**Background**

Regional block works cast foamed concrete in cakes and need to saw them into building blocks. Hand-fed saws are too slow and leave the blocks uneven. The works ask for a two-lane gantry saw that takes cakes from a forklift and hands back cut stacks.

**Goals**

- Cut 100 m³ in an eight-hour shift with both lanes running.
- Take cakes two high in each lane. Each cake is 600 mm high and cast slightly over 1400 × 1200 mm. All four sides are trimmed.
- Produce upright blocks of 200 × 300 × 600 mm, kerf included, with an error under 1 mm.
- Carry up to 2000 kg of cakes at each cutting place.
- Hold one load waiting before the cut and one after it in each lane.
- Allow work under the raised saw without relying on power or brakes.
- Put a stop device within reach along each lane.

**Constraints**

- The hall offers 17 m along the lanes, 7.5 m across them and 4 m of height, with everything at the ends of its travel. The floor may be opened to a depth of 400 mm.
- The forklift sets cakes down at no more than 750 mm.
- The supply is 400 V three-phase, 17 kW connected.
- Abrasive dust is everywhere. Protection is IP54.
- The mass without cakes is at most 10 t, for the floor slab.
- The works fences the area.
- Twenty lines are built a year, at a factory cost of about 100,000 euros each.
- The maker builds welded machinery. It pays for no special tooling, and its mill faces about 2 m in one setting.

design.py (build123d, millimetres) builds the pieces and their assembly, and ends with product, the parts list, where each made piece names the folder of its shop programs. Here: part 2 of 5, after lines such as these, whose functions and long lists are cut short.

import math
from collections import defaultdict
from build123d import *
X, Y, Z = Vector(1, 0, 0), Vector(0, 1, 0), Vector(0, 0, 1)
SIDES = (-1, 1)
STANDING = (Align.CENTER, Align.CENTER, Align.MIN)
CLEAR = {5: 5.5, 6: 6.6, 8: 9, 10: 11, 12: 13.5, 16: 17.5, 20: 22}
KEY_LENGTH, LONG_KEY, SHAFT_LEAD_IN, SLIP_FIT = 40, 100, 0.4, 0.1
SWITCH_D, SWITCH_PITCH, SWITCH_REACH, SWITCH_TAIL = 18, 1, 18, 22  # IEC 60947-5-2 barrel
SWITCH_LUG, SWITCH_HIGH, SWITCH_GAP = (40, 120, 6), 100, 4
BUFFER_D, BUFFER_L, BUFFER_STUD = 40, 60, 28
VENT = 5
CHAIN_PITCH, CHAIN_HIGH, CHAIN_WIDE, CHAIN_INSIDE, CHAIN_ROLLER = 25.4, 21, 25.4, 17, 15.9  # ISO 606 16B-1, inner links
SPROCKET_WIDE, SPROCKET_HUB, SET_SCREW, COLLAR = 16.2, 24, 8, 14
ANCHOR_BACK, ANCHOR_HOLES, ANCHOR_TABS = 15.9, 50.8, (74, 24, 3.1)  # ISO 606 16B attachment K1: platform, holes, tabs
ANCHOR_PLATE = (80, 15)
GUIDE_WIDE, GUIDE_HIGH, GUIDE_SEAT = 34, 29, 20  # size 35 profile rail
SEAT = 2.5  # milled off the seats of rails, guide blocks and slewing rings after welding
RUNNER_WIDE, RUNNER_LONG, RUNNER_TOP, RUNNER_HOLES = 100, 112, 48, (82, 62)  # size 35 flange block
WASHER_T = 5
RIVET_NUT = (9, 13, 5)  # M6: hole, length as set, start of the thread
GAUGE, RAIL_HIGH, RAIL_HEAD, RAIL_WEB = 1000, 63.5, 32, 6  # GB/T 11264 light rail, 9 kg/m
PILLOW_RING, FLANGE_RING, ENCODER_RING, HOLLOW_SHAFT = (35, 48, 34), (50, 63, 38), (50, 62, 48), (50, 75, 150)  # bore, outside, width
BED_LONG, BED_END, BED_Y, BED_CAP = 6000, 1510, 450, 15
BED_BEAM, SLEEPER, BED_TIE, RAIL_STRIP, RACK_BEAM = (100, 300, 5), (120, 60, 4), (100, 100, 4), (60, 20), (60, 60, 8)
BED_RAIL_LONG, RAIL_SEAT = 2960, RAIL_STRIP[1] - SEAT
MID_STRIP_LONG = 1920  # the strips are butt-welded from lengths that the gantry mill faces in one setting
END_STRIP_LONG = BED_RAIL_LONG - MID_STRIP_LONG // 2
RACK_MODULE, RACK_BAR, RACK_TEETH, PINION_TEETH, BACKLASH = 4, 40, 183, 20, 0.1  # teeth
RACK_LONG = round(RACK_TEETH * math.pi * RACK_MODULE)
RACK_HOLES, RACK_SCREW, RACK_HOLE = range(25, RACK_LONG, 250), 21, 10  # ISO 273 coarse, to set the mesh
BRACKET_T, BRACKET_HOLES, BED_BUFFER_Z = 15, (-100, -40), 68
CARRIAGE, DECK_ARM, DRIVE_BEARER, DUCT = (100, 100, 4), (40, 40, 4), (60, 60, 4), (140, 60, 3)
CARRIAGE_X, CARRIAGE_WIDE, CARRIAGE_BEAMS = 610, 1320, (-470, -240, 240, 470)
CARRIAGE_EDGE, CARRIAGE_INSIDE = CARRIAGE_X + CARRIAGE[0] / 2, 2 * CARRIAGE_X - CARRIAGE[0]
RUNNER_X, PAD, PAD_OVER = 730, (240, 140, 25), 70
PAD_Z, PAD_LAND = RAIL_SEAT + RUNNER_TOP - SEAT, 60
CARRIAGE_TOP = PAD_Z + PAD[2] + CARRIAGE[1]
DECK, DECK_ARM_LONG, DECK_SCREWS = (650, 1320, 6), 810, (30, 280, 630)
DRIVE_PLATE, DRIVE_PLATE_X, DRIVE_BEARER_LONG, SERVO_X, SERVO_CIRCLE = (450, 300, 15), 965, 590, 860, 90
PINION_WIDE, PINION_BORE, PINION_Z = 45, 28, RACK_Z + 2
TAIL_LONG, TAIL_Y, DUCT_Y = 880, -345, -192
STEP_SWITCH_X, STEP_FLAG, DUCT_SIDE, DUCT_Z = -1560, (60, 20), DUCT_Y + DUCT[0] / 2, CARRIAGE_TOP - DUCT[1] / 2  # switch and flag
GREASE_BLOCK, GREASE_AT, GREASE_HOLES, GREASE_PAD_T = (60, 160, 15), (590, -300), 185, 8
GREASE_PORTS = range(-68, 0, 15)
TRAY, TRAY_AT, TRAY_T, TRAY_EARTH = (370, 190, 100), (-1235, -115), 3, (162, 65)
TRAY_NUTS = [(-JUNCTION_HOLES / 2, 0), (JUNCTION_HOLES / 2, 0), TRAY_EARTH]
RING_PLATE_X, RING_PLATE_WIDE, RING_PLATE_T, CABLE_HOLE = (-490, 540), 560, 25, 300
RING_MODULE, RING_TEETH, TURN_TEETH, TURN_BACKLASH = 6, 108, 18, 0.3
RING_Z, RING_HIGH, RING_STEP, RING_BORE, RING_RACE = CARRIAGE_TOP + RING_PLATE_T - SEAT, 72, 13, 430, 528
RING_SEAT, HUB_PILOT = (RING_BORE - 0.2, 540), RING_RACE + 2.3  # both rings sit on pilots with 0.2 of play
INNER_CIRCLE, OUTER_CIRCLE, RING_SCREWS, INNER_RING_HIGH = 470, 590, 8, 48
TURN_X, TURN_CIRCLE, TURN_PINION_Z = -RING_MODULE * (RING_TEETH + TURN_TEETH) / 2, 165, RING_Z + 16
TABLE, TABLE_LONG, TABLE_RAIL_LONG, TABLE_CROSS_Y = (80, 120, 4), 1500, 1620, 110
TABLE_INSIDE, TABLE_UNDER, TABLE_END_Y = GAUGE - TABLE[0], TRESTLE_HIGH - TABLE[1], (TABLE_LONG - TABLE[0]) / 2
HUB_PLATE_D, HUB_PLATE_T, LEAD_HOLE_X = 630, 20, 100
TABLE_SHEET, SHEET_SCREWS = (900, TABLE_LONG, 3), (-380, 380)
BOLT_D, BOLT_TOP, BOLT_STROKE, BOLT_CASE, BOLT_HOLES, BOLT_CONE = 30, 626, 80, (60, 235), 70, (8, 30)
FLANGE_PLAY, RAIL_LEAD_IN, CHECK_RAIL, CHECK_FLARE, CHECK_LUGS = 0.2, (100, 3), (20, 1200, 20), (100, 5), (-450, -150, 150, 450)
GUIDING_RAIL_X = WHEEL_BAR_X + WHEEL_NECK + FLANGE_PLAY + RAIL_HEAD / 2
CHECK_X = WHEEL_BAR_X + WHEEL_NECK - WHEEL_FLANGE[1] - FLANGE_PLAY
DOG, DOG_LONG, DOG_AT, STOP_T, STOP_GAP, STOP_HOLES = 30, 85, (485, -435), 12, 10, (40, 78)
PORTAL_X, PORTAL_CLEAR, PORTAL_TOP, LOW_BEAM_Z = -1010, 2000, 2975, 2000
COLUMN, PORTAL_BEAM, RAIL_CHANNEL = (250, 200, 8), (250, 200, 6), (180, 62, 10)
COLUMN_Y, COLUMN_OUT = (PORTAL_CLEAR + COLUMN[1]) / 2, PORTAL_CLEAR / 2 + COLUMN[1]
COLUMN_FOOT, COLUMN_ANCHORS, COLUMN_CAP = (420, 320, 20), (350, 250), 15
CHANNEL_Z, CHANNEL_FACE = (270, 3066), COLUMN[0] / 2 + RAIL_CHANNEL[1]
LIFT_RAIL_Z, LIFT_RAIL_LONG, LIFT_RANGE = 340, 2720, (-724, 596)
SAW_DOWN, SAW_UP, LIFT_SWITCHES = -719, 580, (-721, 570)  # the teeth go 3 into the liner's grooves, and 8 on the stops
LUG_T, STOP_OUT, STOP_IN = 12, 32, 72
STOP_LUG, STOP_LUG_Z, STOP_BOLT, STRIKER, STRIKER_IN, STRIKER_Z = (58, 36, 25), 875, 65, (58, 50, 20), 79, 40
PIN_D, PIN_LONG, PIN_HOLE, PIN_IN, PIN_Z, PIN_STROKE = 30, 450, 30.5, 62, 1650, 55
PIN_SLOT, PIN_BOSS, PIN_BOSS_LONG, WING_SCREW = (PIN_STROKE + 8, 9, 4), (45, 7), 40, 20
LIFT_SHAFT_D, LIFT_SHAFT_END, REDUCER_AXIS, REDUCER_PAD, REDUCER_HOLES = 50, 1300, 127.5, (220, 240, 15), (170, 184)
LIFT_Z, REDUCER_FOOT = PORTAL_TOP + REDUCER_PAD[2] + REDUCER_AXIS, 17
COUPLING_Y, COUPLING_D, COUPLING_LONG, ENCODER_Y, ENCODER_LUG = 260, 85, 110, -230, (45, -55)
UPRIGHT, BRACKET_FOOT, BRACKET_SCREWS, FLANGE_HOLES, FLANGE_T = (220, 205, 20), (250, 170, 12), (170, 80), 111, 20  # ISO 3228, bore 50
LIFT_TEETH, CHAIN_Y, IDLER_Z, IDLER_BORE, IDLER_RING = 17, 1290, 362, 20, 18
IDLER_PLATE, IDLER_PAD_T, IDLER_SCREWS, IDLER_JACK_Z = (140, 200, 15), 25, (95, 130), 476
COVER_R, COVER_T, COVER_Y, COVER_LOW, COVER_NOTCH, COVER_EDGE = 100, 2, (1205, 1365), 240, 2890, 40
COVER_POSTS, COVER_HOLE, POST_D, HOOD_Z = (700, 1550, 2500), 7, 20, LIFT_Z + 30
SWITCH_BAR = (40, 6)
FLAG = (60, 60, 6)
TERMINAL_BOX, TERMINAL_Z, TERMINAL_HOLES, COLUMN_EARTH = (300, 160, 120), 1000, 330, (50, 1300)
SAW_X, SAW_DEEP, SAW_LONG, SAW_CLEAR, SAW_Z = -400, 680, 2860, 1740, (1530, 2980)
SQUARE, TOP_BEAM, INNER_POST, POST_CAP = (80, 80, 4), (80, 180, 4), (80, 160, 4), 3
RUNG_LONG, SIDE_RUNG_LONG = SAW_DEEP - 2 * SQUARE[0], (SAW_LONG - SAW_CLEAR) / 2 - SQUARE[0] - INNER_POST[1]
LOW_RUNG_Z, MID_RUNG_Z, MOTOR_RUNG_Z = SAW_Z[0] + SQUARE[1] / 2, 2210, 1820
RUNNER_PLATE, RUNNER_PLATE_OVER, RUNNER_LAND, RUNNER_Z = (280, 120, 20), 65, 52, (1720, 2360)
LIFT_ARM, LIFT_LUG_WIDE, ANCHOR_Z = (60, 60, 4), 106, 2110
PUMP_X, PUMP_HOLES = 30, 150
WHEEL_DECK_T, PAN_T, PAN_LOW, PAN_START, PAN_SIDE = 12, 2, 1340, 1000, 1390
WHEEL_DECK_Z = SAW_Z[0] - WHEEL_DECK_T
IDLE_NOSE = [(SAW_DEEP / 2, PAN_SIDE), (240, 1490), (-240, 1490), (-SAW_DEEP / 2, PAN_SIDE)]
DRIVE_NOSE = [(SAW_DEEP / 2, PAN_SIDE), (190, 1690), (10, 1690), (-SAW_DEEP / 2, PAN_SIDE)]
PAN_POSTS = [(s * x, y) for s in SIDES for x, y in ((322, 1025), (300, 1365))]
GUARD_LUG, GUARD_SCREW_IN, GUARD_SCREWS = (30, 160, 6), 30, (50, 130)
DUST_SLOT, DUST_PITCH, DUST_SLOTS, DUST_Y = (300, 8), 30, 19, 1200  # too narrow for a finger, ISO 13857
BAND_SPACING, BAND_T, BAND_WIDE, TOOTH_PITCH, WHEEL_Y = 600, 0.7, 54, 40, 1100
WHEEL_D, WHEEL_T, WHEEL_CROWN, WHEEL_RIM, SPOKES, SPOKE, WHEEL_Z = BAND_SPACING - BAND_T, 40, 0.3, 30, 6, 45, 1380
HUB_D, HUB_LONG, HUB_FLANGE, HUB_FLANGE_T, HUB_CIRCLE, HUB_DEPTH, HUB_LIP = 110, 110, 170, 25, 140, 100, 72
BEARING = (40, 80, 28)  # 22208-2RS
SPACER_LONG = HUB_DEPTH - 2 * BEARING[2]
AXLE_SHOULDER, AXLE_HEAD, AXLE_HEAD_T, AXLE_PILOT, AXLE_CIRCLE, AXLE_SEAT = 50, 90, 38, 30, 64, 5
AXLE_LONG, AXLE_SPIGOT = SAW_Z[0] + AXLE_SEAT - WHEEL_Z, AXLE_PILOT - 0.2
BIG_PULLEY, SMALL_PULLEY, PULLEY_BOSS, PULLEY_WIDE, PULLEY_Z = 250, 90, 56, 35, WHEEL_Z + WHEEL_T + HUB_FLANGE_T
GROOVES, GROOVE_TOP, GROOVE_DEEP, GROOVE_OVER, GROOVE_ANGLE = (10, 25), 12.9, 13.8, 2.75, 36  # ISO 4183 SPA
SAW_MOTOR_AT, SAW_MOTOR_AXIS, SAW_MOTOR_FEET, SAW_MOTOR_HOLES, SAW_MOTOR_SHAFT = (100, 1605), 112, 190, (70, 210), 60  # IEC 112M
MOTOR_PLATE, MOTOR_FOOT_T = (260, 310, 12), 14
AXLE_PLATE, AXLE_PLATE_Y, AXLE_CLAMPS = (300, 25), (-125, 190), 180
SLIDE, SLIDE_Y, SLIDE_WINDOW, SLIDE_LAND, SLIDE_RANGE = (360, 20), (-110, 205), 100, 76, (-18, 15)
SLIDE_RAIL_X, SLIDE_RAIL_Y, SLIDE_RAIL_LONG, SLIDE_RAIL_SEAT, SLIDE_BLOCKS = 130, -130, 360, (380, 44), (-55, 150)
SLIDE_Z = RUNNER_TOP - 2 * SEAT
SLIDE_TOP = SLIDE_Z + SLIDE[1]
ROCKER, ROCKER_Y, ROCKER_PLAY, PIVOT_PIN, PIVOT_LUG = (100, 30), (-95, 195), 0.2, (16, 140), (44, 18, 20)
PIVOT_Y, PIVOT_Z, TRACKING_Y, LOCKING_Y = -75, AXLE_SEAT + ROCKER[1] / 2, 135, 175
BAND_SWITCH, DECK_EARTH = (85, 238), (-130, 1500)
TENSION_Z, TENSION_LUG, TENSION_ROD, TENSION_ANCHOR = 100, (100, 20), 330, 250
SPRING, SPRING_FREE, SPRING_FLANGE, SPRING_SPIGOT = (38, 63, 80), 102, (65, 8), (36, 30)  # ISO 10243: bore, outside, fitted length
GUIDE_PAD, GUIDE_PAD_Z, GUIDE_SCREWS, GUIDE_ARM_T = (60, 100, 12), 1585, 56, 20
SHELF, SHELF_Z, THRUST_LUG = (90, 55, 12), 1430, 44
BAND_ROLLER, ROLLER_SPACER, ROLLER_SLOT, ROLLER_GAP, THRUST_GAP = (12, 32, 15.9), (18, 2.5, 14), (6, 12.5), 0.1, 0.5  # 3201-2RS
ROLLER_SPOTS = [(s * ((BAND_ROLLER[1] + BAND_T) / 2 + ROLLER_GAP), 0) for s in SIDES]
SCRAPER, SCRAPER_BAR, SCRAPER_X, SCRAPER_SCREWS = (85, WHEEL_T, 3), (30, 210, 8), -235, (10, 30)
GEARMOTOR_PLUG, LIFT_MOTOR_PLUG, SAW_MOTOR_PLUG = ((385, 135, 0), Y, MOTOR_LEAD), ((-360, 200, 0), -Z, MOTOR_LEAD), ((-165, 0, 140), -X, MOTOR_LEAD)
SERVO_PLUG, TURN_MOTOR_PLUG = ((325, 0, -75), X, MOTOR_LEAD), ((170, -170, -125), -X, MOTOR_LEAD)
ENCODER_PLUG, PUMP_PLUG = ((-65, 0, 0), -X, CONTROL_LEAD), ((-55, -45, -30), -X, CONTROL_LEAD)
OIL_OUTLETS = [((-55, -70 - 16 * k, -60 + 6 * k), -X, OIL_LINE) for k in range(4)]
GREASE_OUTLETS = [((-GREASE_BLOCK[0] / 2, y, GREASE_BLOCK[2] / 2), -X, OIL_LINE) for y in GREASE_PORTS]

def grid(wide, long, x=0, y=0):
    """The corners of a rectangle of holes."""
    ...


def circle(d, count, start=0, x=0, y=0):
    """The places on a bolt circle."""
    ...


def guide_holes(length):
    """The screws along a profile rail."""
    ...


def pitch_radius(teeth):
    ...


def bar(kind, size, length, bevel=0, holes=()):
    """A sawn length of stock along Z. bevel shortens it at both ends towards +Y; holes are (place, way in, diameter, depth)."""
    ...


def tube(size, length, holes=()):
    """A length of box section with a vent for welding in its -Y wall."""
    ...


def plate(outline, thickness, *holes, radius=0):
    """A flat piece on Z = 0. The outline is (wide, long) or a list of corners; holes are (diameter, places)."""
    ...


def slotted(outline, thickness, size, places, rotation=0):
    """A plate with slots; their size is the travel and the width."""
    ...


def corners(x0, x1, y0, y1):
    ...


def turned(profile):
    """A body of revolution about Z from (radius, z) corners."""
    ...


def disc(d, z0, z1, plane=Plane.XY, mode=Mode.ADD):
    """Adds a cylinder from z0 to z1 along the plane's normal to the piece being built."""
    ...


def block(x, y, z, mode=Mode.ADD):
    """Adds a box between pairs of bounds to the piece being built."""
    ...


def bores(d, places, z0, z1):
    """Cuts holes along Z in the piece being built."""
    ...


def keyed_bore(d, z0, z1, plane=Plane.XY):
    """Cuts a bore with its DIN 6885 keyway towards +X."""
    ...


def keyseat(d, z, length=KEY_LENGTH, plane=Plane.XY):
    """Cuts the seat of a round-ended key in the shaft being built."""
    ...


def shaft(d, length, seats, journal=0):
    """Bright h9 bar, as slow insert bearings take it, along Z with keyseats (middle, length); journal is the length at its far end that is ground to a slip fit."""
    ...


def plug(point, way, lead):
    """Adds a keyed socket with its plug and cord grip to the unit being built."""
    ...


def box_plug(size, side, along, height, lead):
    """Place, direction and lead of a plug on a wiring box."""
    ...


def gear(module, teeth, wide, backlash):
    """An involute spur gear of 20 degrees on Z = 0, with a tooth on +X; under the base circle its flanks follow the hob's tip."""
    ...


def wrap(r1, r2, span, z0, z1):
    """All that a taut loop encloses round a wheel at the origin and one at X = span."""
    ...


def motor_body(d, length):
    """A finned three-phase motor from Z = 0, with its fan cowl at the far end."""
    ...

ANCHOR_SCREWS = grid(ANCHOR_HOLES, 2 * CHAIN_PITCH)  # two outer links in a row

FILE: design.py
def rail_strip(length):
    """Flat bar with a milled seat for a profile rail, which lies against the shoulder on +X."""
    wide, thick = RAIL_STRIP
    blank = bar("rect", RAIL_STRIP, length, holes=[((0, thick / 2 - SEAT, z), -Y, 8, RAIL_SEAT) for z in guide_holes(length)])
    with BuildPart() as strip:
        add(blank)
        block((-wide / 2, GUIDE_WIDE / 2), (thick / 2 - SEAT, thick / 2), (0, length), Mode.SUBTRACT)
    strip.part.stock = blank.stock
    return strip.part


def make_rail_strip():
    return rail_strip(END_STRIP_LONG)


def make_middle_strip():
    """Its shoulder lines up the two rails that butt on it."""
    return rail_strip(MID_STRIP_LONG)


def make_rack_beam():
    return bar("box", RACK_BEAM, RACK_LONG, holes=[((0, RACK_BEAM[1] / 2, z), -Y, 8, RACK_BEAM[2]) for z in RACK_HOLES])


def make_rack():
    """Along X, its pitch line on Y = 0 and its teeth towards -Y; it ends in the middle of a gap."""
    m, step, slope = RACK_MODULE, math.pi * RACK_MODULE, math.tan(math.radians(20))
    half = (step / 2 + BACKLASH) / 2
    with BuildPart() as rack:
        with BuildSketch():
            Polygon(*corners(0, RACK_LONG, -m, RACK_BAR - m), align=None)
            with Locations(*[(k * step, 0) for k in range(RACK_TEETH + 1)]):
                Polygon((-half - m * slope, -m), (half + m * slope, -m), (half - 1.25 * m * slope, 1.25 * m), (1.25 * m * slope - half, 1.25 * m), align=None, mode=Mode.SUBTRACT)
        extrude(amount=RACK_BAR)
        bores(RACK_HOLE, [(x, RACK_SCREW) for x in RACK_HOLES], 0, RACK_BAR)
    return rack.part


def make_end_bracket():
    half = [(50, -130), (50, -30), (85, 10), (85, 92)]
    return plate(half + [(-x, y) for x, y in reversed(half)], BRACKET_T, (CLEAR[12], [(0, z) for z in BRACKET_HOLES]), (10, [(0, BED_BUFFER_Z)]), radius=5)


def make_switch_flag():
    return plate(FLAG[:2], FLAG[2], radius=2)


# ======== Carriage

def make_carriage_cross_beam():
    return bar("box", CARRIAGE, CARRIAGE_WIDE, holes=[((0, -CARRIAGE[1] / 2, CARRIAGE_WIDE / 2), Y, VENT, CARRIAGE[2])])


def make_carriage_cap():
    return plate(CARRIAGE[:2], POST_CAP, radius=2 * CARRIAGE[2])


def make_carriage_beam():
    return tube(CARRIAGE, CARRIAGE_INSIDE)


def make_runner_pad():
    long, wide, thick = PAD
    with BuildPart() as pad:
        add(plate(corners(PAD_OVER - long, PAD_OVER, -wide / 2, wide / 2), thick, (CLEAR[10], grid(*RUNNER_HOLES[::-1])), radius=6))
        block((-PAD_LAND, PAD_OVER), (-wide / 2, wide / 2), (0, SEAT), Mode.SUBTRACT)
    return pad.part


TURN_SCREWS = circle(TURN_CIRCLE, 4, 0, TURN_X)[1:]  # the flange's fourth hole lies under the slewing ring and stays empty


def make_ring_plate():
    (x0, x1), half = RING_PLATE_X, RING_PLATE_WIDE / 2
    with BuildPart() as piece:
        add(plate(corners(x0, x1, -half, half), RING_PLATE_T, (CABLE_HOLE, [(0, 0)]), (60.5, [(TURN_X, 0)]),
                  (16, circle(INNER_CIRCLE, RING_SCREWS)), (CLEAR[10], TURN_SCREWS), radius=20))
        with BuildSketch(Plane.XY.offset(RING_PLATE_T)):
            Circle(RING_SEAT[1] / 2)
            Circle(RING_SEAT[0] / 2, mode=Mode.SUBTRACT)
        extrude(amount=-SEAT, mode=Mode.SUBTRACT)
    return piece.part


def make_deck_arm():
    return bar("box", DECK_ARM, DECK_ARM_LONG, holes=[((0, DECK_ARM[1] / 2, z), -Y, RIVET_NUT[0], DECK_ARM[2]) for z in DECK_SCREWS])


def make_drive_bearer():
    return bar("box", DRIVE_BEARER, DRIVE_BEARER_LONG)


def make_drive_plate():
    x = SERVO_X - DRIVE_PLATE_X
    return plate(DRIVE_PLATE[:2], DRIVE_PLATE[2], (50.5, [(x, 0)]), (CLEAR[8], circle(SERVO_CIRCLE, 6, 0, x)), radius=3)


def make_deck():
    long, wide, thick = DECK
    with BuildPart() as deck:
        add(plate(corners(0, long, -wide / 2, wide / 2), thick, (CLEAR[6], [(x, s * BED_Y) for x in DECK_SCREWS for s in SIDES]), radius=5))
        with BuildSketch():
            with Locations((DRIVE_PLATE_X - CARRIAGE_EDGE, 0)):
                RectangleRounded(DRIVE_PLATE[0] + 8, DRIVE_PLATE[1] + 8, 6)
        extrude(amount=thick, mode=Mode.SUBTRACT)
    return deck.part


def make_tail_arm():
    return tube(CARRIAGE, TAIL_LONG)


def make_tail_cap():
    return plate(CARRIAGE[:2], LUG_T, (10, [(0, 0)]), radius=2 * CARRIAGE[2])


def make_step_flag():
    """Its end faces the other carriage's switch."""
    return bar("rect", STEP_FLAG, -2 * DUCT_SIDE - SWITCH_REACH - SWITCH_GAP)


GREASE_SCREWS = [(0, s * GREASE_HOLES / 2) for s in SIDES]


def make_grease_pad():
    return plate((40, GREASE_HOLES + 20), GREASE_PAD_T, (6, GREASE_SCREWS), radius=3)


def make_grease_block():
    """Five nipples on +X, each with an outlet of its own on -X."""
    wide, long, high = GREASE_BLOCK
    with BuildPart() as piece:
        Box(wide, long, high, align=STANDING)
        Box(30, GREASE_HOLES + 20, 6, align=STANDING)
        bores(CLEAR[6], GREASE_SCREWS, 0, 6)
        with Locations(Plane((wide / 2, 0, high / 2), x_dir=Y, z_dir=X)), GridLocations(30, 0, len(GREASE_PORTS), 1):
            Cylinder(3.25, 12, align=STANDING)  # DIN 71412 A
        for outlet in GREASE_OUTLETS:
            plug(*outlet)
    return piece.part


def make_cable_duct():
    return bar("box", DUCT, TAIL_LONG)


def folded(path, thickness, wide):
    """A strip along Z, bent to the left at the corners of its outer path, with an inner radius of 1.5 thicknesses."""
    with BuildPart() as piece:
        with BuildSketch():
            with BuildLine():
                FilletPolyline(*path, radius=2.5 * thickness)
                offset(amount=thickness, side=Side.LEFT)
            make_face()
        extrude(amount=wide, dir=Z)
    piece.part.stock = (path, thickness, wide)
    return piece.part


def make_tray():
    long, wide, high = TRAY
    strip = folded([(-long / 2, high), (-long / 2, 0), (long / 2, 0), (long / 2, high)], TRAY_T, wide)
    with BuildPart() as tray:
        add(strip)
        for x, y in TRAY_NUTS:
            disc(RIVET_NUT[0], 0, TRAY_T, Plane((x, 0, wide / 2 - y), z_dir=Y), Mode.SUBTRACT)
    tray.part.stock = strip.stock
    return tray.part


def make_wiring_box(size, holes, sockets):
    """A lidded box on Z = 0 with two fixing ears along X."""
    long, wide, high = size
    with BuildPart() as box:
        with BuildSketch():
            RectangleRounded(long - 4, wide - 4, 8)
        extrude(amount=high - 20)
        with BuildSketch(Plane.XY.offset(high - 20)):
            RectangleRounded(long, wide, 10)
        extrude(amount=20)
        Box(holes + 20, 40, 6, align=STANDING)
        bores(CLEAR[6], [(s * holes / 2, 0) for s in SIDES], 0, 6)
        for socket in sockets.values():
            plug(*box_plug(size, *socket))
    return box.part


def make_stop_button():
    with BuildPart() as button:
        disc(40, 22, 36)
        fillet(button.edges().sort_by(Axis.Z)[-1], 8)
        disc(28, 0, 22)
    return button.part


def make_servo_gearmotor():
    """Right-angle reducer that hangs from Z = 0, with its servo along +X."""
    with BuildPart() as case:
        block((-70, 70), (-70, 70), (-150, 0))
        block((70, 290), (-40, 40), (-115, -35))
        chamfer(case.edges().filter_by(Axis.X), 6)
        disc(110, 70, 120, Plane((0, 0, -75), z_dir=X))
        disc(70, 290, 325, Plane((0, 0, -75), z_dir=X))
        plug(*SERVO_PLUG)
        disc(50, 0, 5)
        disc(90, -185, -150)
        bores(8, circle(SERVO_CIRCLE, 6), -20, 0)
        disc(38.1, -185, -140, mode=Mode.SUBTRACT)
    return case.part


def make_pinion_shaft(collar):
    """A reducer's output: the pinion's seat rises from its shoulder on Z = 0."""
    with BuildPart() as output:
        disc(38, -collar, 0)
        disc(PINION_BORE, 0, PINION_WIDE - 1)
        keyseat(PINION_BORE, PINION_WIDE / 2)
        disc(10, PINION_WIDE - 25, PINION_WIDE, mode=Mode.SUBTRACT)
    return output.part


def pinion(module, teeth, backlash):
    with BuildPart() as piece:
        add(gear(module, teeth, PINION_WIDE, backlash))
        r = PINION_BORE / 2
        add(turned([(0, 0), (r + 1, 0), (r, 1), (r, PINION_WIDE - 1), (r + 1, PINION_WIDE), (0, PINION_WIDE)]), mode=Mode.SUBTRACT)
        keyed_bore(PINION_BORE, 0, PINION_WIDE)
    return piece.part


def make_traverse_pinion():
    return pinion(RACK_MODULE, PINION_TEETH, BACKLASH)


# ======== Rotary table

def make_turn_pinion():
    return pinion(RING_MODULE, TURN_TEETH, TURN_BACKLASH)


def make_turn_gearmotor():
    """Size 75 worm reducer whose output flange hangs from Z = 0, with its brake motor along +X."""
    worm = Plane((0, -75, -105), x_dir=Y, z_dir=X)
    with BuildPart() as case:
        add(worm.offset(115) * motor_body(160, 300))
        disc(200, -15, 0)
        disc(60, 0, 4)
        disc(120, -50, -15)
        disc(172, -160, -50)
        block((-86, 86), (-119, -30), (-150, -60))
        disc(90, 86, 115, worm)
        block((170, 250), (-186, -125), (-150, -70))
        plug(*TURN_MOTOR_PLUG)
        bores(10, circle(TURN_CIRCLE, 4), -15, 0)
        disc(38.1, -40, 4, mode=Mode.SUBTRACT)
    return case.part


def make_slewing_inner_ring():
    bore, race = RING_BORE / 2, RING_RACE / 2 - 0.05
    with BuildPart() as ring:
        add(turned([(bore, 0), (race - 1, 0), (race - 1, 21), (race + 10, 32), (race - 1, 43), (race - 1, INNER_RING_HIGH), (bore, INNER_RING_HIGH)]))
        bores(CLEAR[16], circle(INNER_CIRCLE, RING_SCREWS), 0, RING_HIGH)
    return ring.part


def make_slewing_gear_ring():
    race = RING_RACE / 2 + 0.25
    with BuildPart() as ring:
        add(Pos(0, 0, RING_STEP) * Rot(0, 0, 180 / RING_TEETH) * gear(RING_MODULE, RING_TEETH, RING_HIGH - RING_STEP, TURN_BACKLASH))
        add(turned([(0, 0), (race + 1, 0), (race + 1, 23), (race + 10, 32), (race + 1, 41), (race + 1, RING_HIGH), (0, RING_HIGH)]), mode=Mode.SUBTRACT)
        bores(16, circle(OUTER_CIRCLE, RING_SCREWS), RING_HIGH - 32, RING_HIGH)
    return ring.part


def make_hub_plate():
    with BuildPart() as hub:
        disc(HUB_PLATE_D, SEAT, HUB_PLATE_T)
        disc(HUB_PILOT, 0, SEAT)
        bores(CLEAR[16], circle(OUTER_CIRCLE, RING_SCREWS), 0, HUB_PLATE_T)
        bores(8, grid(BOLT_HOLES, BOLT_HOLES), 0, HUB_PLATE_T)
        bores(50, [(LEAD_HOLE_X, 0)], 0, HUB_PLATE_T)
    return hub.part


def make_table_side():
    return bar("box", TABLE, TABLE_LONG)


def make_table_end():
    return tube(TABLE, TABLE_INSIDE, [((0, TABLE[1] / 2, TABLE_INSIDE / 2 + x), -Y, RIVET_NUT[0], TABLE[2]) for x in SHEET_SCREWS])


def make_table_cross_beam():
    return tube(TABLE, TABLE_INSIDE)


def make_table_sheet():
    return plate(TABLE_SHEET[:2], TABLE_SHEET[2], (BOLT_CASE[0] + 4, [(0, 0)]), (CLEAR[6], [(x, s * TABLE_END_Y) for x in SHEET_SCREWS for s in SIDES]), radius=5)


def make_table_dog():
    return bar("rect", (DOG, DOG), DOG_LONG)


def make_check_rail():
    """Its face on X = 0 and the rail's head form a groove for the wheel flanges; both ends flare."""
    (wide, long, thick), (flare, deep) = CHECK_RAIL, CHECK_FLARE
    half = [(wide, long / 2), (deep, long / 2), (0, long / 2 - flare)]
    return plate(half + [(x, -y) for x, y in reversed(half)], thick)


def make_check_lug():
    return plate(corners(CHECK_X - GUIDING_RAIL_X + RAIL_WEB / 2, CHECK_RAIL[0], -20, 20), CHECK_RAIL[2])


def make_table_stop():
    return plate(corners(-25, 25, 0, 100), STOP_T, (12, [(0, STOP_HOLES[0])]), (SWITCH_D, [(0, STOP_HOLES[1])]))


def make_locator_case():
    with BuildPart() as case:
        with BuildSketch():
            RectangleRounded(BOLT_HOLES + 24, BOLT_HOLES + 24, 10)
        extrude(amount=15)
        disc(BOLT_CASE[0], 0, BOLT_CASE[1])
        disc(BOLT_D + 0.1, 60, BOLT_CASE[1], mode=Mode.SUBTRACT)
        bores(CLEAR[8], grid(BOLT_HOLES, BOLT_HOLES), 0, 15)
    return case.part


def make_locator_bolt():
    top, r = BOLT_TOP - TABLE_UNDER, BOLT_D / 2
    return turned([(0, 60 + BOLT_STROKE), (r, 60 + BOLT_STROKE), (r, top - BOLT_CONE[1]), (r - BOLT_CONE[0], top), (0, top)])


# ======== Portal

def make_column():
    """The far one. Its +Y wall faces outwards; its -X wall is tapped for the terminal box and the earth screw."""
    wide, _, wall = COLUMN
    places = [(0, TERMINAL_Z + s * TERMINAL_HOLES / 2) for s in SIDES] + [COLUMN_EARTH]
    return tube(COLUMN, PORTAL_TOP - COLUMN_FOOT[2], [((-wide / 2, y, z - COLUMN_FOOT[2]), X, 6, wall) for y, z in places])


def make_pin_column():
    """The near one, which the service pin passes through."""
    return tube(COLUMN, PORTAL_TOP - COLUMN_FOOT[2], [((s * COLUMN[0] / 2, -PIN_IN, PIN_Z - COLUMN_FOOT[2]), -s * X, PIN_HOLE, COLUMN[2]) for s in SIDES])


def make_column_foot():
    return plate(COLUMN_FOOT[:2], COLUMN_FOOT[2], (CLEAR[20], grid(*COLUMN_ANCHORS)), radius=15)


def make_column_cap():
    return plate(COLUMN[:2], COLUMN_CAP, (12, grid(*BRACKET_SCREWS)), radius=2 * COLUMN[2])


def make_portal_beam():
    return tube(PORTAL_BEAM, PORTAL_CLEAR)


def make_rail_channel(holes=()):
    return bar("channel", RAIL_CHANNEL, CHANNEL_Z[1] - CHANNEL_Z[0], holes=holes)


def make_pin_channel():
    return make_rail_channel([((PIN_IN, 0, PIN_Z - CHANNEL_Z[0]), Y, PIN_HOLE, RAIL_CHANNEL[2])])


def make_lift_strip():
    return rail_strip(LIFT_RAIL_LONG // 2)


def make_channel_cap():
    """It carries the top buffer, on the portal's inner side."""
    wide, deep, _ = RAIL_CHANNEL
    back, front = 20 - deep, STOP_OUT + BUFFER_D / 2
    return plate([(back, -wide / 2), (0, -wide / 2), (front, -25), (front, wide / 2), (back, wide / 2)], LUG_T, (10, [(STOP_OUT, STOP_IN)]), radius=4)


def make_stop_lug():
    long, wide, thick = STOP_LUG
    return plate(corners(0, long, -wide / 2, wide / 2), thick, (16, [(STOP_OUT, 0)]))


PIN_SCREW = PIN_LONG - CHANNEL_FACE - (COLUMN[0] + PIN_BOSS_LONG) / 2  # from the tail of the withdrawn pin


def make_service_pin():
    """Bright bar along Z; the wing screw's tip runs in the slot on +X, ends the stroke and clamps it."""
    long, wide, deep = PIN_SLOT
    blank = shaft(PIN_D, PIN_LONG, [])
    with BuildPart() as pin:
        add(blank)
        with BuildSketch(Plane((PIN_D / 2, 0, PIN_SCREW - PIN_STROKE / 2), x_dir=Z, z_dir=X)):
            SlotOverall(long, wide)
        extrude(amount=-deep, mode=Mode.SUBTRACT)
    pin.part.stock = blank.stock
    return pin.part


def make_pin_boss():
    return bar("tube", PIN_BOSS, PIN_BOSS_LONG, holes=[((PIN_BOSS[0] / 2, 0, PIN_BOSS_LONG / 2), -X, 8, PIN_BOSS[1] + 1)])


def make_reducer_pad():
    return plate(REDUCER_PAD[:2], REDUCER_PAD[2], (12, grid(*REDUCER_HOLES)), radius=6)


def make_encoder_stay():
    high = LIFT_Z + ENCODER_LUG[1] - PORTAL_TOP
    return plate(corners(-20, 20, 0, high + 12), 6, (CLEAR[6], [(0, high)]))


def make_cover_post():
    length = COVER_Y[1] - COVER_T - COLUMN_OUT
    return post(length)


def post(length):
    """A round spacer, tapped M6 in its free end."""
    return bar("round", (POST_D,), length, holes=[((0, 0, length), -Z, 6, 14)])


def make_bracket_foot():
    wide, long, thick = BRACKET_FOOT
    return plate(corners(-wide / 2, wide / 2, COLUMN[1] / 2 - long, COLUMN[1] / 2), thick, (CLEAR[12], grid(*BRACKET_SCREWS)), radius=4)


def make_bracket_upright():
    wide, high, thick = UPRIGHT
    low = PORTAL_TOP + COLUMN_CAP + BRACKET_FOOT[2] - LIFT_Z
    return plate(corners(-wide / 2, wide / 2, low, low + high), thick, (LIFT_SHAFT_D + 14, [(0, 0)]), (16, grid(FLANGE_HOLES, FLANGE_HOLES)), radius=10)


def make_gusset():
    return plate([(0, 0), (140, 0), (140, 12), (12, 80), (0, 80)], LUG_T)


def make_flange_bearing():
    with BuildPart() as housing:
        with BuildSketch():
            RectangleRounded(143, 143, 16)
        extrude(amount=FLANGE_T)
        disc(112, 0, FLANGE_RING[2])
        Hole(31.55)
        bores(CLEAR[16], grid(FLANGE_HOLES, FLANGE_HOLES), 0, FLANGE_T)
    return housing.part


def make_long_shaft():
    length = LIFT_SHAFT_END + COUPLING_Y - 1
    return shaft(LIFT_SHAFT_D, length, [(LIFT_SHAFT_END - CHAIN_Y + SPROCKET_HUB / 2, KEY_LENGTH), (LIFT_SHAFT_END, LONG_KEY), (length + 1 - COUPLING_LONG / 4, KEY_LENGTH)], COUPLING_LONG / 2 + 5)


def make_short_shaft():
    length = LIFT_SHAFT_END - COUPLING_Y - 1
    return shaft(LIFT_SHAFT_D, length, [(LIFT_SHAFT_END - CHAIN_Y + SPROCKET_HUB / 2, KEY_LENGTH), (length + 1 - COUPLING_LONG / 4, KEY_LENGTH)], COUPLING_LONG / 2 + 5)


def make_coupling():
    with BuildPart() as sleeve:
        disc(COUPLING_D, 0, COUPLING_LONG)
        Hole(LIFT_SHAFT_D / 2)
        chamfer(sleeve.edges().filter_by(GeomType.CIRCLE), 1)
        keyed_bore(LIFT_SHAFT_D, 0, COUPLING_LONG)
        for k in (1, 3):
            disc(8, 0, COUPLING_D, Plane((0, 0, k * COUPLING_LONG / 4), z_dir=X), Mode.SUBTRACT)
    return sleeve.part


def make_lift_reducer():
    """Size 110 worm reducer about its hollow shaft, which lies along Y; the worm lies above it."""
    worm = Plane((0, 0, 110), x_dir=Y, z_dir=X)
    with BuildPart() as case:
        with BuildSketch(Plane.XZ):
            with Locations((0, 20)):
                RectangleRounded(226, 290, 25)
        extrude(amount=52, both=True)
        with BuildSketch(*[Plane.XZ.offset(y) for y in (-36, -12, 12, 36)]):
            with Locations((0, 28)):
                RectangleRounded(250, 296, 30)
        extrude(amount=3, both=True)
        disc(200, -70, 70, Plane.XZ)
        with Locations(Plane.XZ), PolarLocations(82, 8, 22.5):
            Cylinder(8, 150)
        disc(96, -150, 136, worm)
        disc(160, -165, -150, worm)
        block((-105, 105), (-110, 110), (-REDUCER_AXIS, REDUCER_FOOT - REDUCER_AXIS))
        bores(CLEAR[12], grid(*REDUCER_HOLES), -REDUCER_AXIS, 20 - REDUCER_AXIS)
        disc(75.1, -80, 80, Plane.XZ, Mode.SUBTRACT)
    return case.part


def make_lift_motor():
    """Size 63 first worm stage and brake motor, in the reducer's coordinates."""
    worm, axis = Plane((0, 0, 110), x_dir=Y, z_dir=X), Plane((-245, 0, 47), x_dir=Z, z_dir=Y)
    with BuildPart() as case:
        block((-297, -193), (-85, 75), (0, 190))
        fillet(case.edges().filter_by(Axis.X), 18)
        with Locations(*[(x, -5, 95) for x in (-281, -257, -233, -209)]):
            Box(5, 176, 206)
        disc(120, -305, -165, worm)
        disc(160, -180, -165, worm)
        disc(60, -100, 100, axis)
        add(axis.offset(100) * motor_body(185, 330))
        block((-375, -320), (150, 250), (0, 95))
        plug(*LIFT_MOTOR_PLUG)
    return case.part


def make_encoder():
    with BuildPart() as case:
        Cylinder(55, 46)
        chamfer(case.edges().filter_by(GeomType.CIRCLE), 4)
        with Locations((*ENCODER_LUG, 13)):
            Cylinder(22, 24)
        disc(22, -65, -50, Plane.YZ)
        plug(*ENCODER_PLUG)
        disc(62.1, -23, 23, mode=Mode.SUBTRACT)
        bores(6, [ENCODER_LUG], 10, 25)
    return case.part


def make_idler_pad():
    return plate(IDLER_PLATE[:2], IDLER_PAD_T, (12, grid(*IDLER_SCREWS)), radius=8)


def make_idler_plate():
    with BuildPart() as piece:
        with BuildSketch():
            RectangleRounded(*IDLER_PLATE[:2], 8)
            with GridLocations(*IDLER_SCREWS, 2, 2):
                SlotCenterToCenter(CHAIN_PITCH, CLEAR[12], rotation=90, mode=Mode.SUBTRACT)
        extrude(amount=IDLER_PLATE[2])
    return piece.part


IDLER_SHOULDER = CHAIN_Y - IDLER_RING / 2 - COLUMN_OUT - IDLER_PAD_T - IDLER_PLATE[2]
IDLER_END = IDLER_SHOULDER + IDLER_RING - 0.5
IDLER_PROFILE = [(19, 0), (19, IDLER_SHOULDER - 5), (14, IDLER_SHOULDER), (IDLER_BORE / 2, IDLER_SHOULDER), (IDLER_BORE / 2, IDLER_END - 1), (IDLER_BORE / 2 - 1, IDLER_END)]


def make_idler_stud():
    with BuildPart() as stud:
        add(turned([(0, 0), *IDLER_PROFILE, (0, IDLER_END)]))
        disc(10, IDLER_END - 22, IDLER_END, mode=Mode.SUBTRACT)
    return stud.part


def make_cover_face():
    low, notch = COVER_LOW - HOOD_Z, COVER_NOTCH - HOOD_Z
    with BuildPart() as face:
        with BuildSketch():
            with BuildLine():
                Polyline((-COVER_R, 0), (-COVER_R, low), (COVER_EDGE, low), (COVER_EDGE, notch), (COVER_R, notch), (COVER_R, 0))
                ThreePointArc((COVER_R, 0), (0, COVER_R), (-COVER_R, 0))
            make_face()
            with Locations(*[(0, z - HOOD_Z) for z in COVER_POSTS]):
                Circle(COVER_HOLE / 2, mode=Mode.SUBTRACT)
        extrude(amount=COVER_T, dir=Z)
    return face.part


def make_cover_hood():
    with BuildPart() as hood:
        with BuildSketch():
            Circle(COVER_R)
            Circle(COVER_R - COVER_T, mode=Mode.SUBTRACT)
            Rectangle(2 * COVER_R, COVER_R, align=(Align.CENTER, Align.MAX), mode=Mode.SUBTRACT)
            Polygon(*corners(-COVER_R, COVER_T - COVER_R, COVER_LOW - HOOD_Z, 0), align=None)
            Polygon(*corners(COVER_R - COVER_T, COVER_R, COVER_NOTCH - HOOD_Z, 0), align=None)
        extrude(amount=COVER_Y[1] - COVER_Y[0] - COVER_T)
    return hood.part


LIFT_SWITCH_Z = [ANCHOR_Z + z + s * FLAG[1] / 2 for s, z in zip(SIDES, LIFT_SWITCHES)]  # the flag's leading edge trips them


def make_switch_bar():
    places = [z - COVER_LOW for z in LIFT_SWITCH_Z]
    return bar("rect", SWITCH_BAR, COVER_NOTCH - COVER_LOW, holes=[((0, SWITCH_BAR[1] / 2, z), -Y, SWITCH_D, SWITCH_BAR[1]) for z in places])


# ======== Saw frame

def make_corner_post():
    return bar("box", SQUARE, SAW_Z[1] - SAW_Z[0] - POST_CAP, holes=[((0, -SQUARE[1] / 2, 140), Y, VENT, SQUARE[2])])


def make_post_cap():
    return plate(SQUARE[:2], POST_CAP, radius=2 * SQUARE[2])


def make_inner_post():
    return bar("box", INNER_POST, SAW_Z[1] - SAW_Z[0] - TOP_BEAM[1], holes=[((0, INNER_POST[1] / 2, 140), -Y, VENT, INNER_POST[2])])


def make_top_beam():
    return tube(TOP_BEAM, SAW_LONG - 2 * SQUARE[0])


def make_under_beam():
    return tube(SQUARE, SAW_CLEAR)


def make_top_rung():
    return tube(TOP_BEAM, RUNG_LONG)

def make_rung():
    return bar("box", SQUARE, RUNG_LONG, holes=[((SQUARE[0] / 2, 0, 40), -X, VENT, SQUARE[2])])


def make_tapped_rung():
    return tube(SQUARE, RUNG_LONG, [((-SQUARE[0] / 2, 0, RUNG_LONG / 2 + PUMP_X + s * PUMP_HOLES / 2), X, RIVET_NUT[0], SQUARE[2]) for s in SIDES])


def make_side_rung():
    return bar("box", SQUARE, SIDE_RUNG_LONG, holes=[((SQUARE[0] / 2, 0, SIDE_RUNG_LONG / 2), -X, VENT, SQUARE[2])])


def make_runner_plate():
    long, wide, thick = RUNNER_PLATE
    with BuildPart() as piece:
        add(plate(corners(RUNNER_PLATE_OVER - long, RUNNER_PLATE_OVER, -wide / 2, wide / 2), thick, (CLEAR[10], grid(*RUNNER_HOLES)), radius=6))
        block((-RUNNER_LAND, RUNNER_PLATE_OVER), (-wide / 2, wide / 2), (thick - SEAT, thick), Mode.SUBTRACT)
    return piece.part


def make_striker():
    return plate(STRIKER[:2], STRIKER[2])


LIFT_LUG_X = PORTAL_X + pitch_radius(LIFT_TEETH) + ANCHOR_BACK - SAW_X


def make_lift_arm():
    return tube(LIFT_ARM, -SAW_DEEP / 2 - LIFT_LUG_X - ANCHOR_PLATE[1])


def make_lift_lug():
    """Bolted to the chain's anchor links; both lugs are drilled level after welding, so that the chains share the load."""
    high, thick = ANCHOR_PLATE
    return plate(corners(-LIFT_LUG_WIDE / 2, LIFT_LUG_WIDE / 2, -high / 2, MID_RUNG_Z - ANCHOR_Z + 40), thick, (CLEAR[8], ANCHOR_SCREWS), radius=5)


def leg_outline(nose, start):
    return [(-SAW_DEEP / 2, start), (SAW_DEEP / 2, start), *nose]


SLIDE_SEATS = [(s * SLIDE_RAIL_X, WHEEL_Y + SLIDE_RAIL_Y + SLIDE_RAIL_LONG / 2) for s in SIDES]


def make_idle_deck():
    """The ends of its slot stop the axle's head."""
    rail_holes = [(s * SLIDE_RAIL_X, WHEEL_Y + SLIDE_RAIL_Y + y) for s in SIDES for y in guide_holes(SLIDE_RAIL_LONG)]
    with BuildPart() as deck:
        add(plate(leg_outline(IDLE_NOSE, SAW_CLEAR / 2), WHEEL_DECK_T, (8, rail_holes)))
        with BuildSketch():
            with Locations((0, WHEEL_Y - sum(SLIDE_RANGE) / 2)):
                SlotOverall(AXLE_HEAD + SLIDE_RANGE[1] - SLIDE_RANGE[0], AXLE_HEAD + 2, rotation=90)
        extrude(amount=WHEEL_DECK_T, mode=Mode.SUBTRACT)
        with BuildSketch(Plane.XY.offset(WHEEL_DECK_T)):
            with Locations(*SLIDE_SEATS):
                SlotOverall(*SLIDE_RAIL_SEAT, rotation=90)
        extrude(amount=-SEAT, mode=Mode.SUBTRACT)
    return deck.part


def make_drive_deck():
    with BuildPart() as deck:
        add(plate(leg_outline(DRIVE_NOSE, SAW_CLEAR / 2), WHEEL_DECK_T, (AXLE_HEAD + 2, [(0, WHEEL_Y)]), (6, [DECK_EARTH])))
        with BuildSketch():
            with Locations((SAW_MOTOR_AT[0], SAW_MOTOR_AT[1] + 50)):
                SlotCenterToCenter(140, 80, rotation=90)
        extrude(amount=WHEEL_DECK_T, mode=Mode.SUBTRACT)
    return deck.part


AXLE_SCREWS = circle(AXLE_CIRCLE, 4, 45)
SLIDE_SCREWS = [spot for s in SIDES for y in SLIDE_BLOCKS for spot in grid(*RUNNER_HOLES, s * SLIDE_RAIL_X, y)]


def make_axle_plate():
    """The driven wheel's seat is milled square to the lift after welding, and needs no setting."""
    wide, thick = AXLE_PLATE
    with BuildPart() as piece:
        add(plate(corners(-wide / 2, wide / 2, *AXLE_PLATE_Y), thick, (AXLE_PILOT, [(0, 0)]), (CLEAR[12], AXLE_SCREWS), (CLEAR[10], grid(AXLE_CLAMPS, AXLE_CLAMPS))))
        disc(AXLE_HEAD + 2, 0, AXLE_SEAT, mode=Mode.SUBTRACT)
    return piece.part


def make_tension_slide():
    wide, thick = SLIDE
    with BuildPart() as slide:
        add(plate(corners(-wide / 2, wide / 2, *SLIDE_Y), thick, (SLIDE_WINDOW, [(0, 0)]), (CLEAR[10], SLIDE_SCREWS),
                  (CLEAR[16], [(0, TRACKING_Y)]), (12, [(0, LOCKING_Y)]), radius=6))
        for x in ((-wide / 2, -SLIDE_LAND), (SLIDE_LAND, wide / 2)):
            block(x, SLIDE_Y, (0, SEAT), Mode.SUBTRACT)
    return slide.part


def make_pivot_lug():
    """The pair is reamed H7 in line after welding, for an h8 pin."""
    wide, under, thick = PIVOT_LUG
    return plate(corners(-wide / 2, wide / 2, -under, SLIDE_Z - PIVOT_Z), thick, (PIVOT_PIN[0], [(0, 0)]))


def make_rocker():
    """Bright flat bar along Z that carries the idle axle under its -Y face, and tilts on its pin to track the band."""
    (wide, thick), (start, end) = ROCKER, ROCKER_Y
    down = [(0, 0, AXLE_PILOT), (0, TRACKING_Y, 16), *[(x, y, CLEAR[12]) for x, y in AXLE_SCREWS]]
    holes = [((x, thick / 2, y - start), -Y, d, thick) for x, y, d in down]
    pivot, set_screw = ((wide / 2, 0, PIVOT_Y - start), -X, PIVOT_PIN[0], wide), ((0, -thick / 2, PIVOT_Y - start), Y, 8, thick / 3)
    return bar("rect", ROCKER, end - start, holes=[pivot, set_screw, *holes])


def make_slide_lug():
    (wide, thick), axis = TENSION_LUG, TENSION_Z - SLIDE_TOP
    return plate((wide, 2 * axis), thick, (20, [(0, 0)]))


def make_tension_lug():
    wide, thick = TENSION_LUG
    return plate(corners(-wide / 2, wide / 2, -TENSION_Z, 25), thick, (16, [(0, 0)]))


SPRING_SEAT = [(SPRING_FLANGE[0] / 2, 0), (SPRING_SPIGOT[0] / 2, 0), (SPRING_SPIGOT[0] / 2, SPRING_SPIGOT[1] - 1), (SPRING_SPIGOT[0] / 2 - 1, SPRING_SPIGOT[1])]


def make_spring_seat():
    """Its spigot centres the spring on the rod."""
    bore, (d, thick) = CLEAR[16] / 2, SPRING_FLANGE
    return turned([(bore, -thick), (d / 2, -thick), *SPRING_SEAT, (bore, SPRING_SPIGOT[1])])


WHEEL_CLAMPS = circle(WHEEL_D - 3 * WHEEL_RIM, SPOKES)  # for clamping and balancing
WHEEL_ARC = [(WHEEL_D / 2 - WHEEL_CROWN, 0), (WHEEL_D / 2, WHEEL_T / 2), (WHEEL_D / 2 - WHEEL_CROWN, WHEEL_T)]


def make_band_wheel():
    """Six spokes and a crowned rim, which centres the band; it is milled all round and balanced on its hub."""
    with BuildPart() as wheel:
        with BuildSketch(Plane.XZ):
            with BuildLine():
                Polyline(WHEEL_ARC[-1], (0, WHEEL_T), (0, 0), WHEEL_ARC[0])
                ThreePointArc(*WHEEL_ARC)
            make_face()
        revolve(axis=Axis.Z)
        with BuildSketch() as windows:
            Circle(WHEEL_D / 2 - WHEEL_RIM)
            Circle(HUB_FLANGE / 2 + 15, mode=Mode.SUBTRACT)
            with PolarLocations(WHEEL_D / 4, SPOKES):
                Rectangle(WHEEL_D / 2, SPOKE, mode=Mode.SUBTRACT)
            fillet(windows.vertices(), 22)
        extrude(amount=WHEEL_T, mode=Mode.SUBTRACT)
        Hole(HUB_D / 2)
        bores(CLEAR[10], circle(HUB_CIRCLE, 4) + WHEEL_CLAMPS, 0, WHEEL_T)
    return wheel.part


HUB_R = HUB_D / 2 - 0.03
HUB_LOWER = [(HUB_R - 1, 0), (HUB_R, 1), (HUB_R, WHEEL_T), (HUB_FLANGE / 2, WHEEL_T)]
HUB_UPPER = [(HUB_FLANGE / 2, WHEEL_T + HUB_FLANGE_T), (HUB_R, WHEEL_T + HUB_FLANGE_T), (HUB_R, HUB_LONG - 1), (HUB_R - 1, HUB_LONG)]
HUB_BORE = [(BEARING[1] / 2 + 1, 0), (BEARING[1] / 2, 1), (BEARING[1] / 2, HUB_DEPTH), (HUB_LIP / 2, HUB_DEPTH), (HUB_LIP / 2, HUB_LONG)]


def make_wheel_hub():
    """The bore is M7 for the outer rings of two 22208, which turn with it."""
    with BuildPart() as hub:
        add(turned(HUB_LOWER + HUB_UPPER + HUB_BORE[::-1]))
        bores(10, circle(HUB_CIRCLE, 8), WHEEL_T, WHEEL_T + HUB_FLANGE_T)
    return hub.part


AXLE_NECK = AXLE_LONG - AXLE_HEAD_T
AXLE_LOWER = [(BEARING[0] / 2 - 1, 1), (BEARING[0] / 2, 2), (BEARING[0] / 2, HUB_DEPTH), (AXLE_SHOULDER / 2, HUB_DEPTH), (AXLE_SHOULDER / 2, AXLE_NECK), (AXLE_HEAD / 2, AXLE_NECK)]
AXLE_UPPER = [(AXLE_HEAD / 2, AXLE_LONG), (AXLE_SPIGOT / 2, AXLE_LONG), (AXLE_SPIGOT / 2, AXLE_LONG + 9), (AXLE_SPIGOT / 2 - 1, AXLE_LONG + 10)]
AXLE_THREAD = 20


def make_wheel_axle():
    """The seat is h6 for the inner rings, which stand still."""
    with BuildPart() as axle:
        add(turned([(0, 1), *AXLE_LOWER, *AXLE_UPPER, (0, AXLE_UPPER[-1][1])]))
        bores(12, AXLE_SCREWS, AXLE_LONG - AXLE_THREAD, AXLE_LONG)
        disc(10, 0, 23, mode=Mode.SUBTRACT)
    return axle.part


def make_inner_spacer():
    return bar("tube", (50, 4.5), SPACER_LONG)


def make_outer_spacer():
    return bar("tube", (79, 4), SPACER_LONG)


def make_bearing_cap():
    with BuildPart() as cap:
        disc(HUB_FLANGE, 0, WASHER_T)
        Hole(HUB_LIP / 2)
        bores(CLEAR[10], circle(HUB_CIRCLE, 4), 0, WASHER_T)
    return cap.part


GROOVE_FLOOR = GROOVE_TOP - 2 * GROOVE_DEEP * math.tan(math.radians(GROOVE_ANGLE / 2))


def pulley_rim(datum):
    """The (radius, z) corners of a rim with two SPA grooves."""
    r = datum / 2 + GROOVE_OVER
    rim = [(r, 0)]
    for z in GROOVES:
        rim += [(r, z - GROOVE_TOP / 2), (r - GROOVE_DEEP, z - GROOVE_FLOOR / 2), (r - GROOVE_DEEP, z + GROOVE_FLOOR / 2), (r, z + GROOVE_TOP / 2)]
    return rim + [(r, PULLEY_WIDE)]


def make_wheel_pulley():
    r = HUB_D / 2
    with BuildPart() as pulley:
        add(turned([(r, 1), (r + 1, 0), *pulley_rim(BIG_PULLEY), (r + 1.5, PULLEY_WIDE), (r, PULLEY_WIDE - 1.5)]))
        bores(CLEAR[10], circle(HUB_CIRCLE, 4, 45), 0, PULLEY_WIDE)
    return pulley.part


def make_motor_pulley():
    r = PINION_BORE / 2
    with BuildPart() as pulley:
        add(turned([(r, 1), (r + 1, 0), *pulley_rim(SMALL_PULLEY), (PULLEY_BOSS / 2, PULLEY_WIDE), (PULLEY_BOSS / 2, SAW_MOTOR_SHAFT), (r + 1, SAW_MOTOR_SHAFT), (r, SAW_MOTOR_SHAFT - 1)]))
        keyed_bore(PINION_BORE, 0, SAW_MOTOR_SHAFT)
    return pulley.part


BELT_SPAN = math.hypot(SAW_MOTOR_AT[0], SAW_MOTOR_AT[1] - WHEEL_Y)


def make_v_belt():
    """An SPA belt about its middle plane; its flanks are drawn in two steps."""
    slope = math.tan(math.radians(GROOVE_ANGLE / 2))
    r1, r2 = BIG_PULLEY / 2 + GROOVE_OVER, SMALL_PULLEY / 2 + GROOVE_OVER
    with BuildPart() as belt:
        for deep in (5, 10):
            half = GROOVE_TOP / 2 - deep * slope - 0.05
            add(wrap(r1 + 5 - deep, r2 + 5 - deep, BELT_SPAN, -half, half) - wrap(r1 - deep, r2 - deep, BELT_SPAN, -half, half))
    return belt.part


def make_band():
    """Teeth down on Z = 0; they are drawn along the two runs only."""
    r = WHEEL_D / 2
    with BuildPart() as band:
        add(wrap(r + BAND_T, r + BAND_T, 2 * WHEEL_Y, 0, BAND_WIDE))
        add(wrap(r, r, 2 * WHEEL_Y, 0, BAND_WIDE), mode=Mode.SUBTRACT)
        with BuildSketch(Plane.XZ, Plane((2 * WHEEL_Y, 0, 0), x_dir=-X, z_dir=Y)):
            with Locations(*[(x, 0) for x in range(0, 2 * WHEEL_Y, TOOTH_PITCH)]):
                Polygon((2, 0), (TOOTH_PITCH - 2, 0), (6, 10), align=None)
        extrude(amount=BAND_SPACING, mode=Mode.SUBTRACT)
    return band.part


def make_saw_motor():
    """Shaft down, its shoulder on Z = 0, feet towards -Y; the brake lies under the fan cowl."""
    with BuildPart() as case:
        add(Pos(0, 0, 32) * motor_body(220, 368))
        disc(70, 1, 32)
        for s in SIDES:
            with Locations((s * 80, MOTOR_FOOT_T / 2 - SAW_MOTOR_AXIS, sum(SAW_MOTOR_HOLES) / 2)):
                Box(66, MOTOR_FOOT_T, 180)
                with Locations((-s * 24, 18)):
                    Box(14, 40, 170)
            for z in SAW_MOTOR_HOLES:
                disc(12, 0, MOTOR_FOOT_T, Plane((s * SAW_MOTOR_FEET / 2, -SAW_MOTOR_AXIS, z), z_dir=Y), Mode.SUBTRACT)
                disc(24, MOTOR_FOOT_T, 250, Plane((s * SAW_MOTOR_FEET / 2, -SAW_MOTOR_AXIS, z), z_dir=Y), Mode.SUBTRACT)
        block((-165, -90), (-55, 55), (90, 190))
        plug(*SAW_MOTOR_PLUG)
        disc(38.1, 0, 50, mode=Mode.SUBTRACT)
    return case.part


def make_saw_motor_shaft():
    with BuildPart() as rotor:
        disc(38, 0, 50)
        disc(PINION_BORE, 1 - SAW_MOTOR_SHAFT, 0)
        keyseat(PINION_BORE, -SAW_MOTOR_SHAFT / 2)
        disc(10, -SAW_MOTOR_SHAFT, 25 - SAW_MOTOR_SHAFT, mode=Mode.SUBTRACT)
    return rotor.part


SAW_MOTOR_Z = PULLEY_Z + SAW_MOTOR_SHAFT
MOTOR_STUDS = [(s * SAW_MOTOR_FEET / 2, SAW_MOTOR_Z + z - SAW_Z[0]) for s in SIDES for z in SAW_MOTOR_HOLES]


def make_motor_plate():
    wide, high, thick = MOTOR_PLATE
    return plate(corners(-wide / 2, wide / 2, 0, high), thick, (10, MOTOR_STUDS))


def make_guide_pad():
    return plate(GUIDE_PAD[:2], GUIDE_PAD[2], (10, [(0, s * GUIDE_SCREWS / 2) for s in SIDES]), radius=3)


def make_guide_arm():
    """Its fork straddles the band; the origin lies between its screws."""
    shelf, low = SHELF_Z - GUIDE_PAD_Z, WHEEL_Z + 5 - GUIDE_PAD_Z
    half = [(10, shelf - 3), (10, low), (40, low), (55, low + 30), (55, -70), (30, -45), (30, 50)]
    return plate(half + [(-x, y) for x, y in reversed(half)], GUIDE_ARM_T, (CLEAR[10], [(0, s * GUIDE_SCREWS / 2) for s in SIDES]), radius=6)


def make_guide_shelf():
    return slotted(SHELF[:2], SHELF[2], ROLLER_SLOT, ROLLER_SPOTS)


def make_thrust_lug():
    return slotted((THRUST_LUG, THRUST_LUG), SHELF[2], ROLLER_SLOT, [(0, 0)], 90)


def make_roller_spacer():
    return bar("tube", ROLLER_SPACER[:2], ROLLER_SPACER[2])


def make_scraper_bar():
    wide, high, thick = SCRAPER_BAR
    return plate(corners(-wide / 2, wide / 2, 0, high), thick, (6, [(0, z) for z in SCRAPER_SCREWS]), radius=3)


def make_scraper():
    """Its square edge is set up to the band's inner face, and takes the dust off before it reaches the wheel."""
    long, high, thick = SCRAPER
    edge = ROLLER_GAP - WHEEL_D / 2 - SCRAPER_X
    return slotted(corners(edge, edge + long, 0, high), thick, (10, CLEAR[6]), [(0, z) for z in SCRAPER_SCREWS])


def make_pan_post():
    return post(WHEEL_DECK_Z - PAN_LOW)


def pan_floor(nose):
    """The dust falls through its slots."""
    with BuildPart() as floor:
        add(plate(leg_outline(nose, PAN_START), PAN_T, (CLEAR[6], PAN_POSTS)))
        with BuildSketch():
            with Locations((0, DUST_Y)), GridLocations(DUST_PITCH, 0, DUST_SLOTS, 1):
                SlotOverall(*DUST_SLOT, rotation=90)
        extrude(amount=PAN_T, mode=Mode.SUBTRACT)
    return floor.part


def make_idle_pan():
    return pan_floor(IDLE_NOSE)


def make_drive_pan():
    return pan_floor(DRIVE_NOSE)


GUARD_HIGH = WHEEL_DECK_Z - PAN_LOW - 1


def guard_ends(nose):
    """The guard's outer face at each end, as a plane whose Y runs up through the screws."""
    planes = []
    for s, end, corner in ((1, nose[0], nose[1]), (-1, nose[-1], nose[-2])):
        way = (Vector(corner) - Vector(end)).normalized()
        planes.append(Plane(Vector(end) + way * GUARD_SCREW_IN, x_dir=way * s, z_dir=way.cross(Z) * s))
    return planes


def nose_guard(nose):
    strip = folded(nose, PAN_T, GUARD_HIGH)
    with BuildPart() as guard:
        add(strip)
        with BuildSketch(*guard_ends(nose)):
            with Locations(*[(0, z) for z in GUARD_SCREWS]):
                Circle(CLEAR[6] / 2)
        extrude(amount=-PAN_T, mode=Mode.SUBTRACT)
    guard.part.stock = strip.stock
    return guard.part


def make_idle_guard():
    return nose_guard(IDLE_NOSE)


def make_drive_guard():
    return nose_guard(DRIVE_NOSE)


def make_guard_lug():
    wide, high, thick = GUARD_LUG
    return plate(corners(-wide / 2, wide / 2, 0, high), thick, (6, [(0, z) for z in GUARD_SCREWS]))


def make_side_guard():
    return plate(corners(PAN_START, PAN_SIDE - PAN_T, 0, GUARD_HIGH), PAN_T)


def make_oil_tank():
    """The lubricator's tank; the origin lies between its screws, and the rung behind it is on +Y."""
    with BuildPart() as tank:
        block((-95, 95), (-165, -6), (-195, -80))
        fillet(tank.edges().filter_by(Axis.Z), 10)
    return tank.part


def make_oil_pump():
    with BuildPart() as pump:
        block((-98, 98), (-168, 0), (-80, -70))
        block((-90, 90), (-6, 0), (-70, 15))
        block((-55, 5), (-130, -25), (-70, -15))
        for outlet in (PUMP_PLUG, *OIL_OUTLETS):
            plug(*outlet)
        disc(60, -70, 0, Plane((38, -60, 0)))
        disc(14, -70, -45, Plane((45, -135, 0)))
        disc(44, 125, 148, Plane((45, 0, -32), z_dir=-Y))
        for s in SIDES:
            disc(CLEAR[6], 0, 6, Plane((s * PUMP_HOLES / 2, 0, 0), z_dir=-Y), Mode.SUBTRACT)
    return pump.part


# ======== Where the copies go, and in which order

PLACES, BODIES = defaultdict(list), defaultdict(list, ground=[])
JOINS, JOINTS, COUPLES, STOPS, DRIVES, SPRINGS, TOOLS, ANCHORED, CARRIES, CABLES = ([] for _ in range(10))


def at(x=0, y=0, z=0, axis=Z, across=None, toward=None):
    """The place of a piece whose Z lies along axis, and whose X lies across or whose Y points toward."""
    if toward is not None:
        across = toward.cross(axis)
    elif across is None:
        across = Y if abs(axis.X) > 0.9 else X
    return Location(Plane((x, y, z), x_dir=across, z_dir=axis))


TERMINAL_PLACE, CARRIAGE_BOX_PLACE = at(-COLUMN[0] / 2, COLUMN_Y, TERMINAL_Z, -X, Z), at(*TRAY_AT, CARRIAGE_TOP + TRAY_T)
PUMP_PLACE, SAW_BOX_PLACE = at(PUMP_X, -SAW_LONG / 2, MID_RUNG_Z), at(PUMP_X, SAW_LONG / 2, MID_RUNG_Z, Y)

SWITCH_SEAT, SWITCH_STAND_OFF = Pos(0, SWITCH_HIGH, SWITCH_LUG[2]), SWITCH_GAP + SWITCH_REACH - SWITCH_LUG[2]
BAND_SWITCH_PLACE = at(-BAND_SWITCH[0], -WHEEL_Y - BAND_SWITCH[1], SAW_Z[0], -Y, toward=Z)
PIN_SWITCH_PLACE = at(-COLUMN[0] / 2, PIN_IN - COLUMN_Y, PIN_Z - PIN_D / 2 - SWITCH_STAND_OFF, -Z, toward=-X)
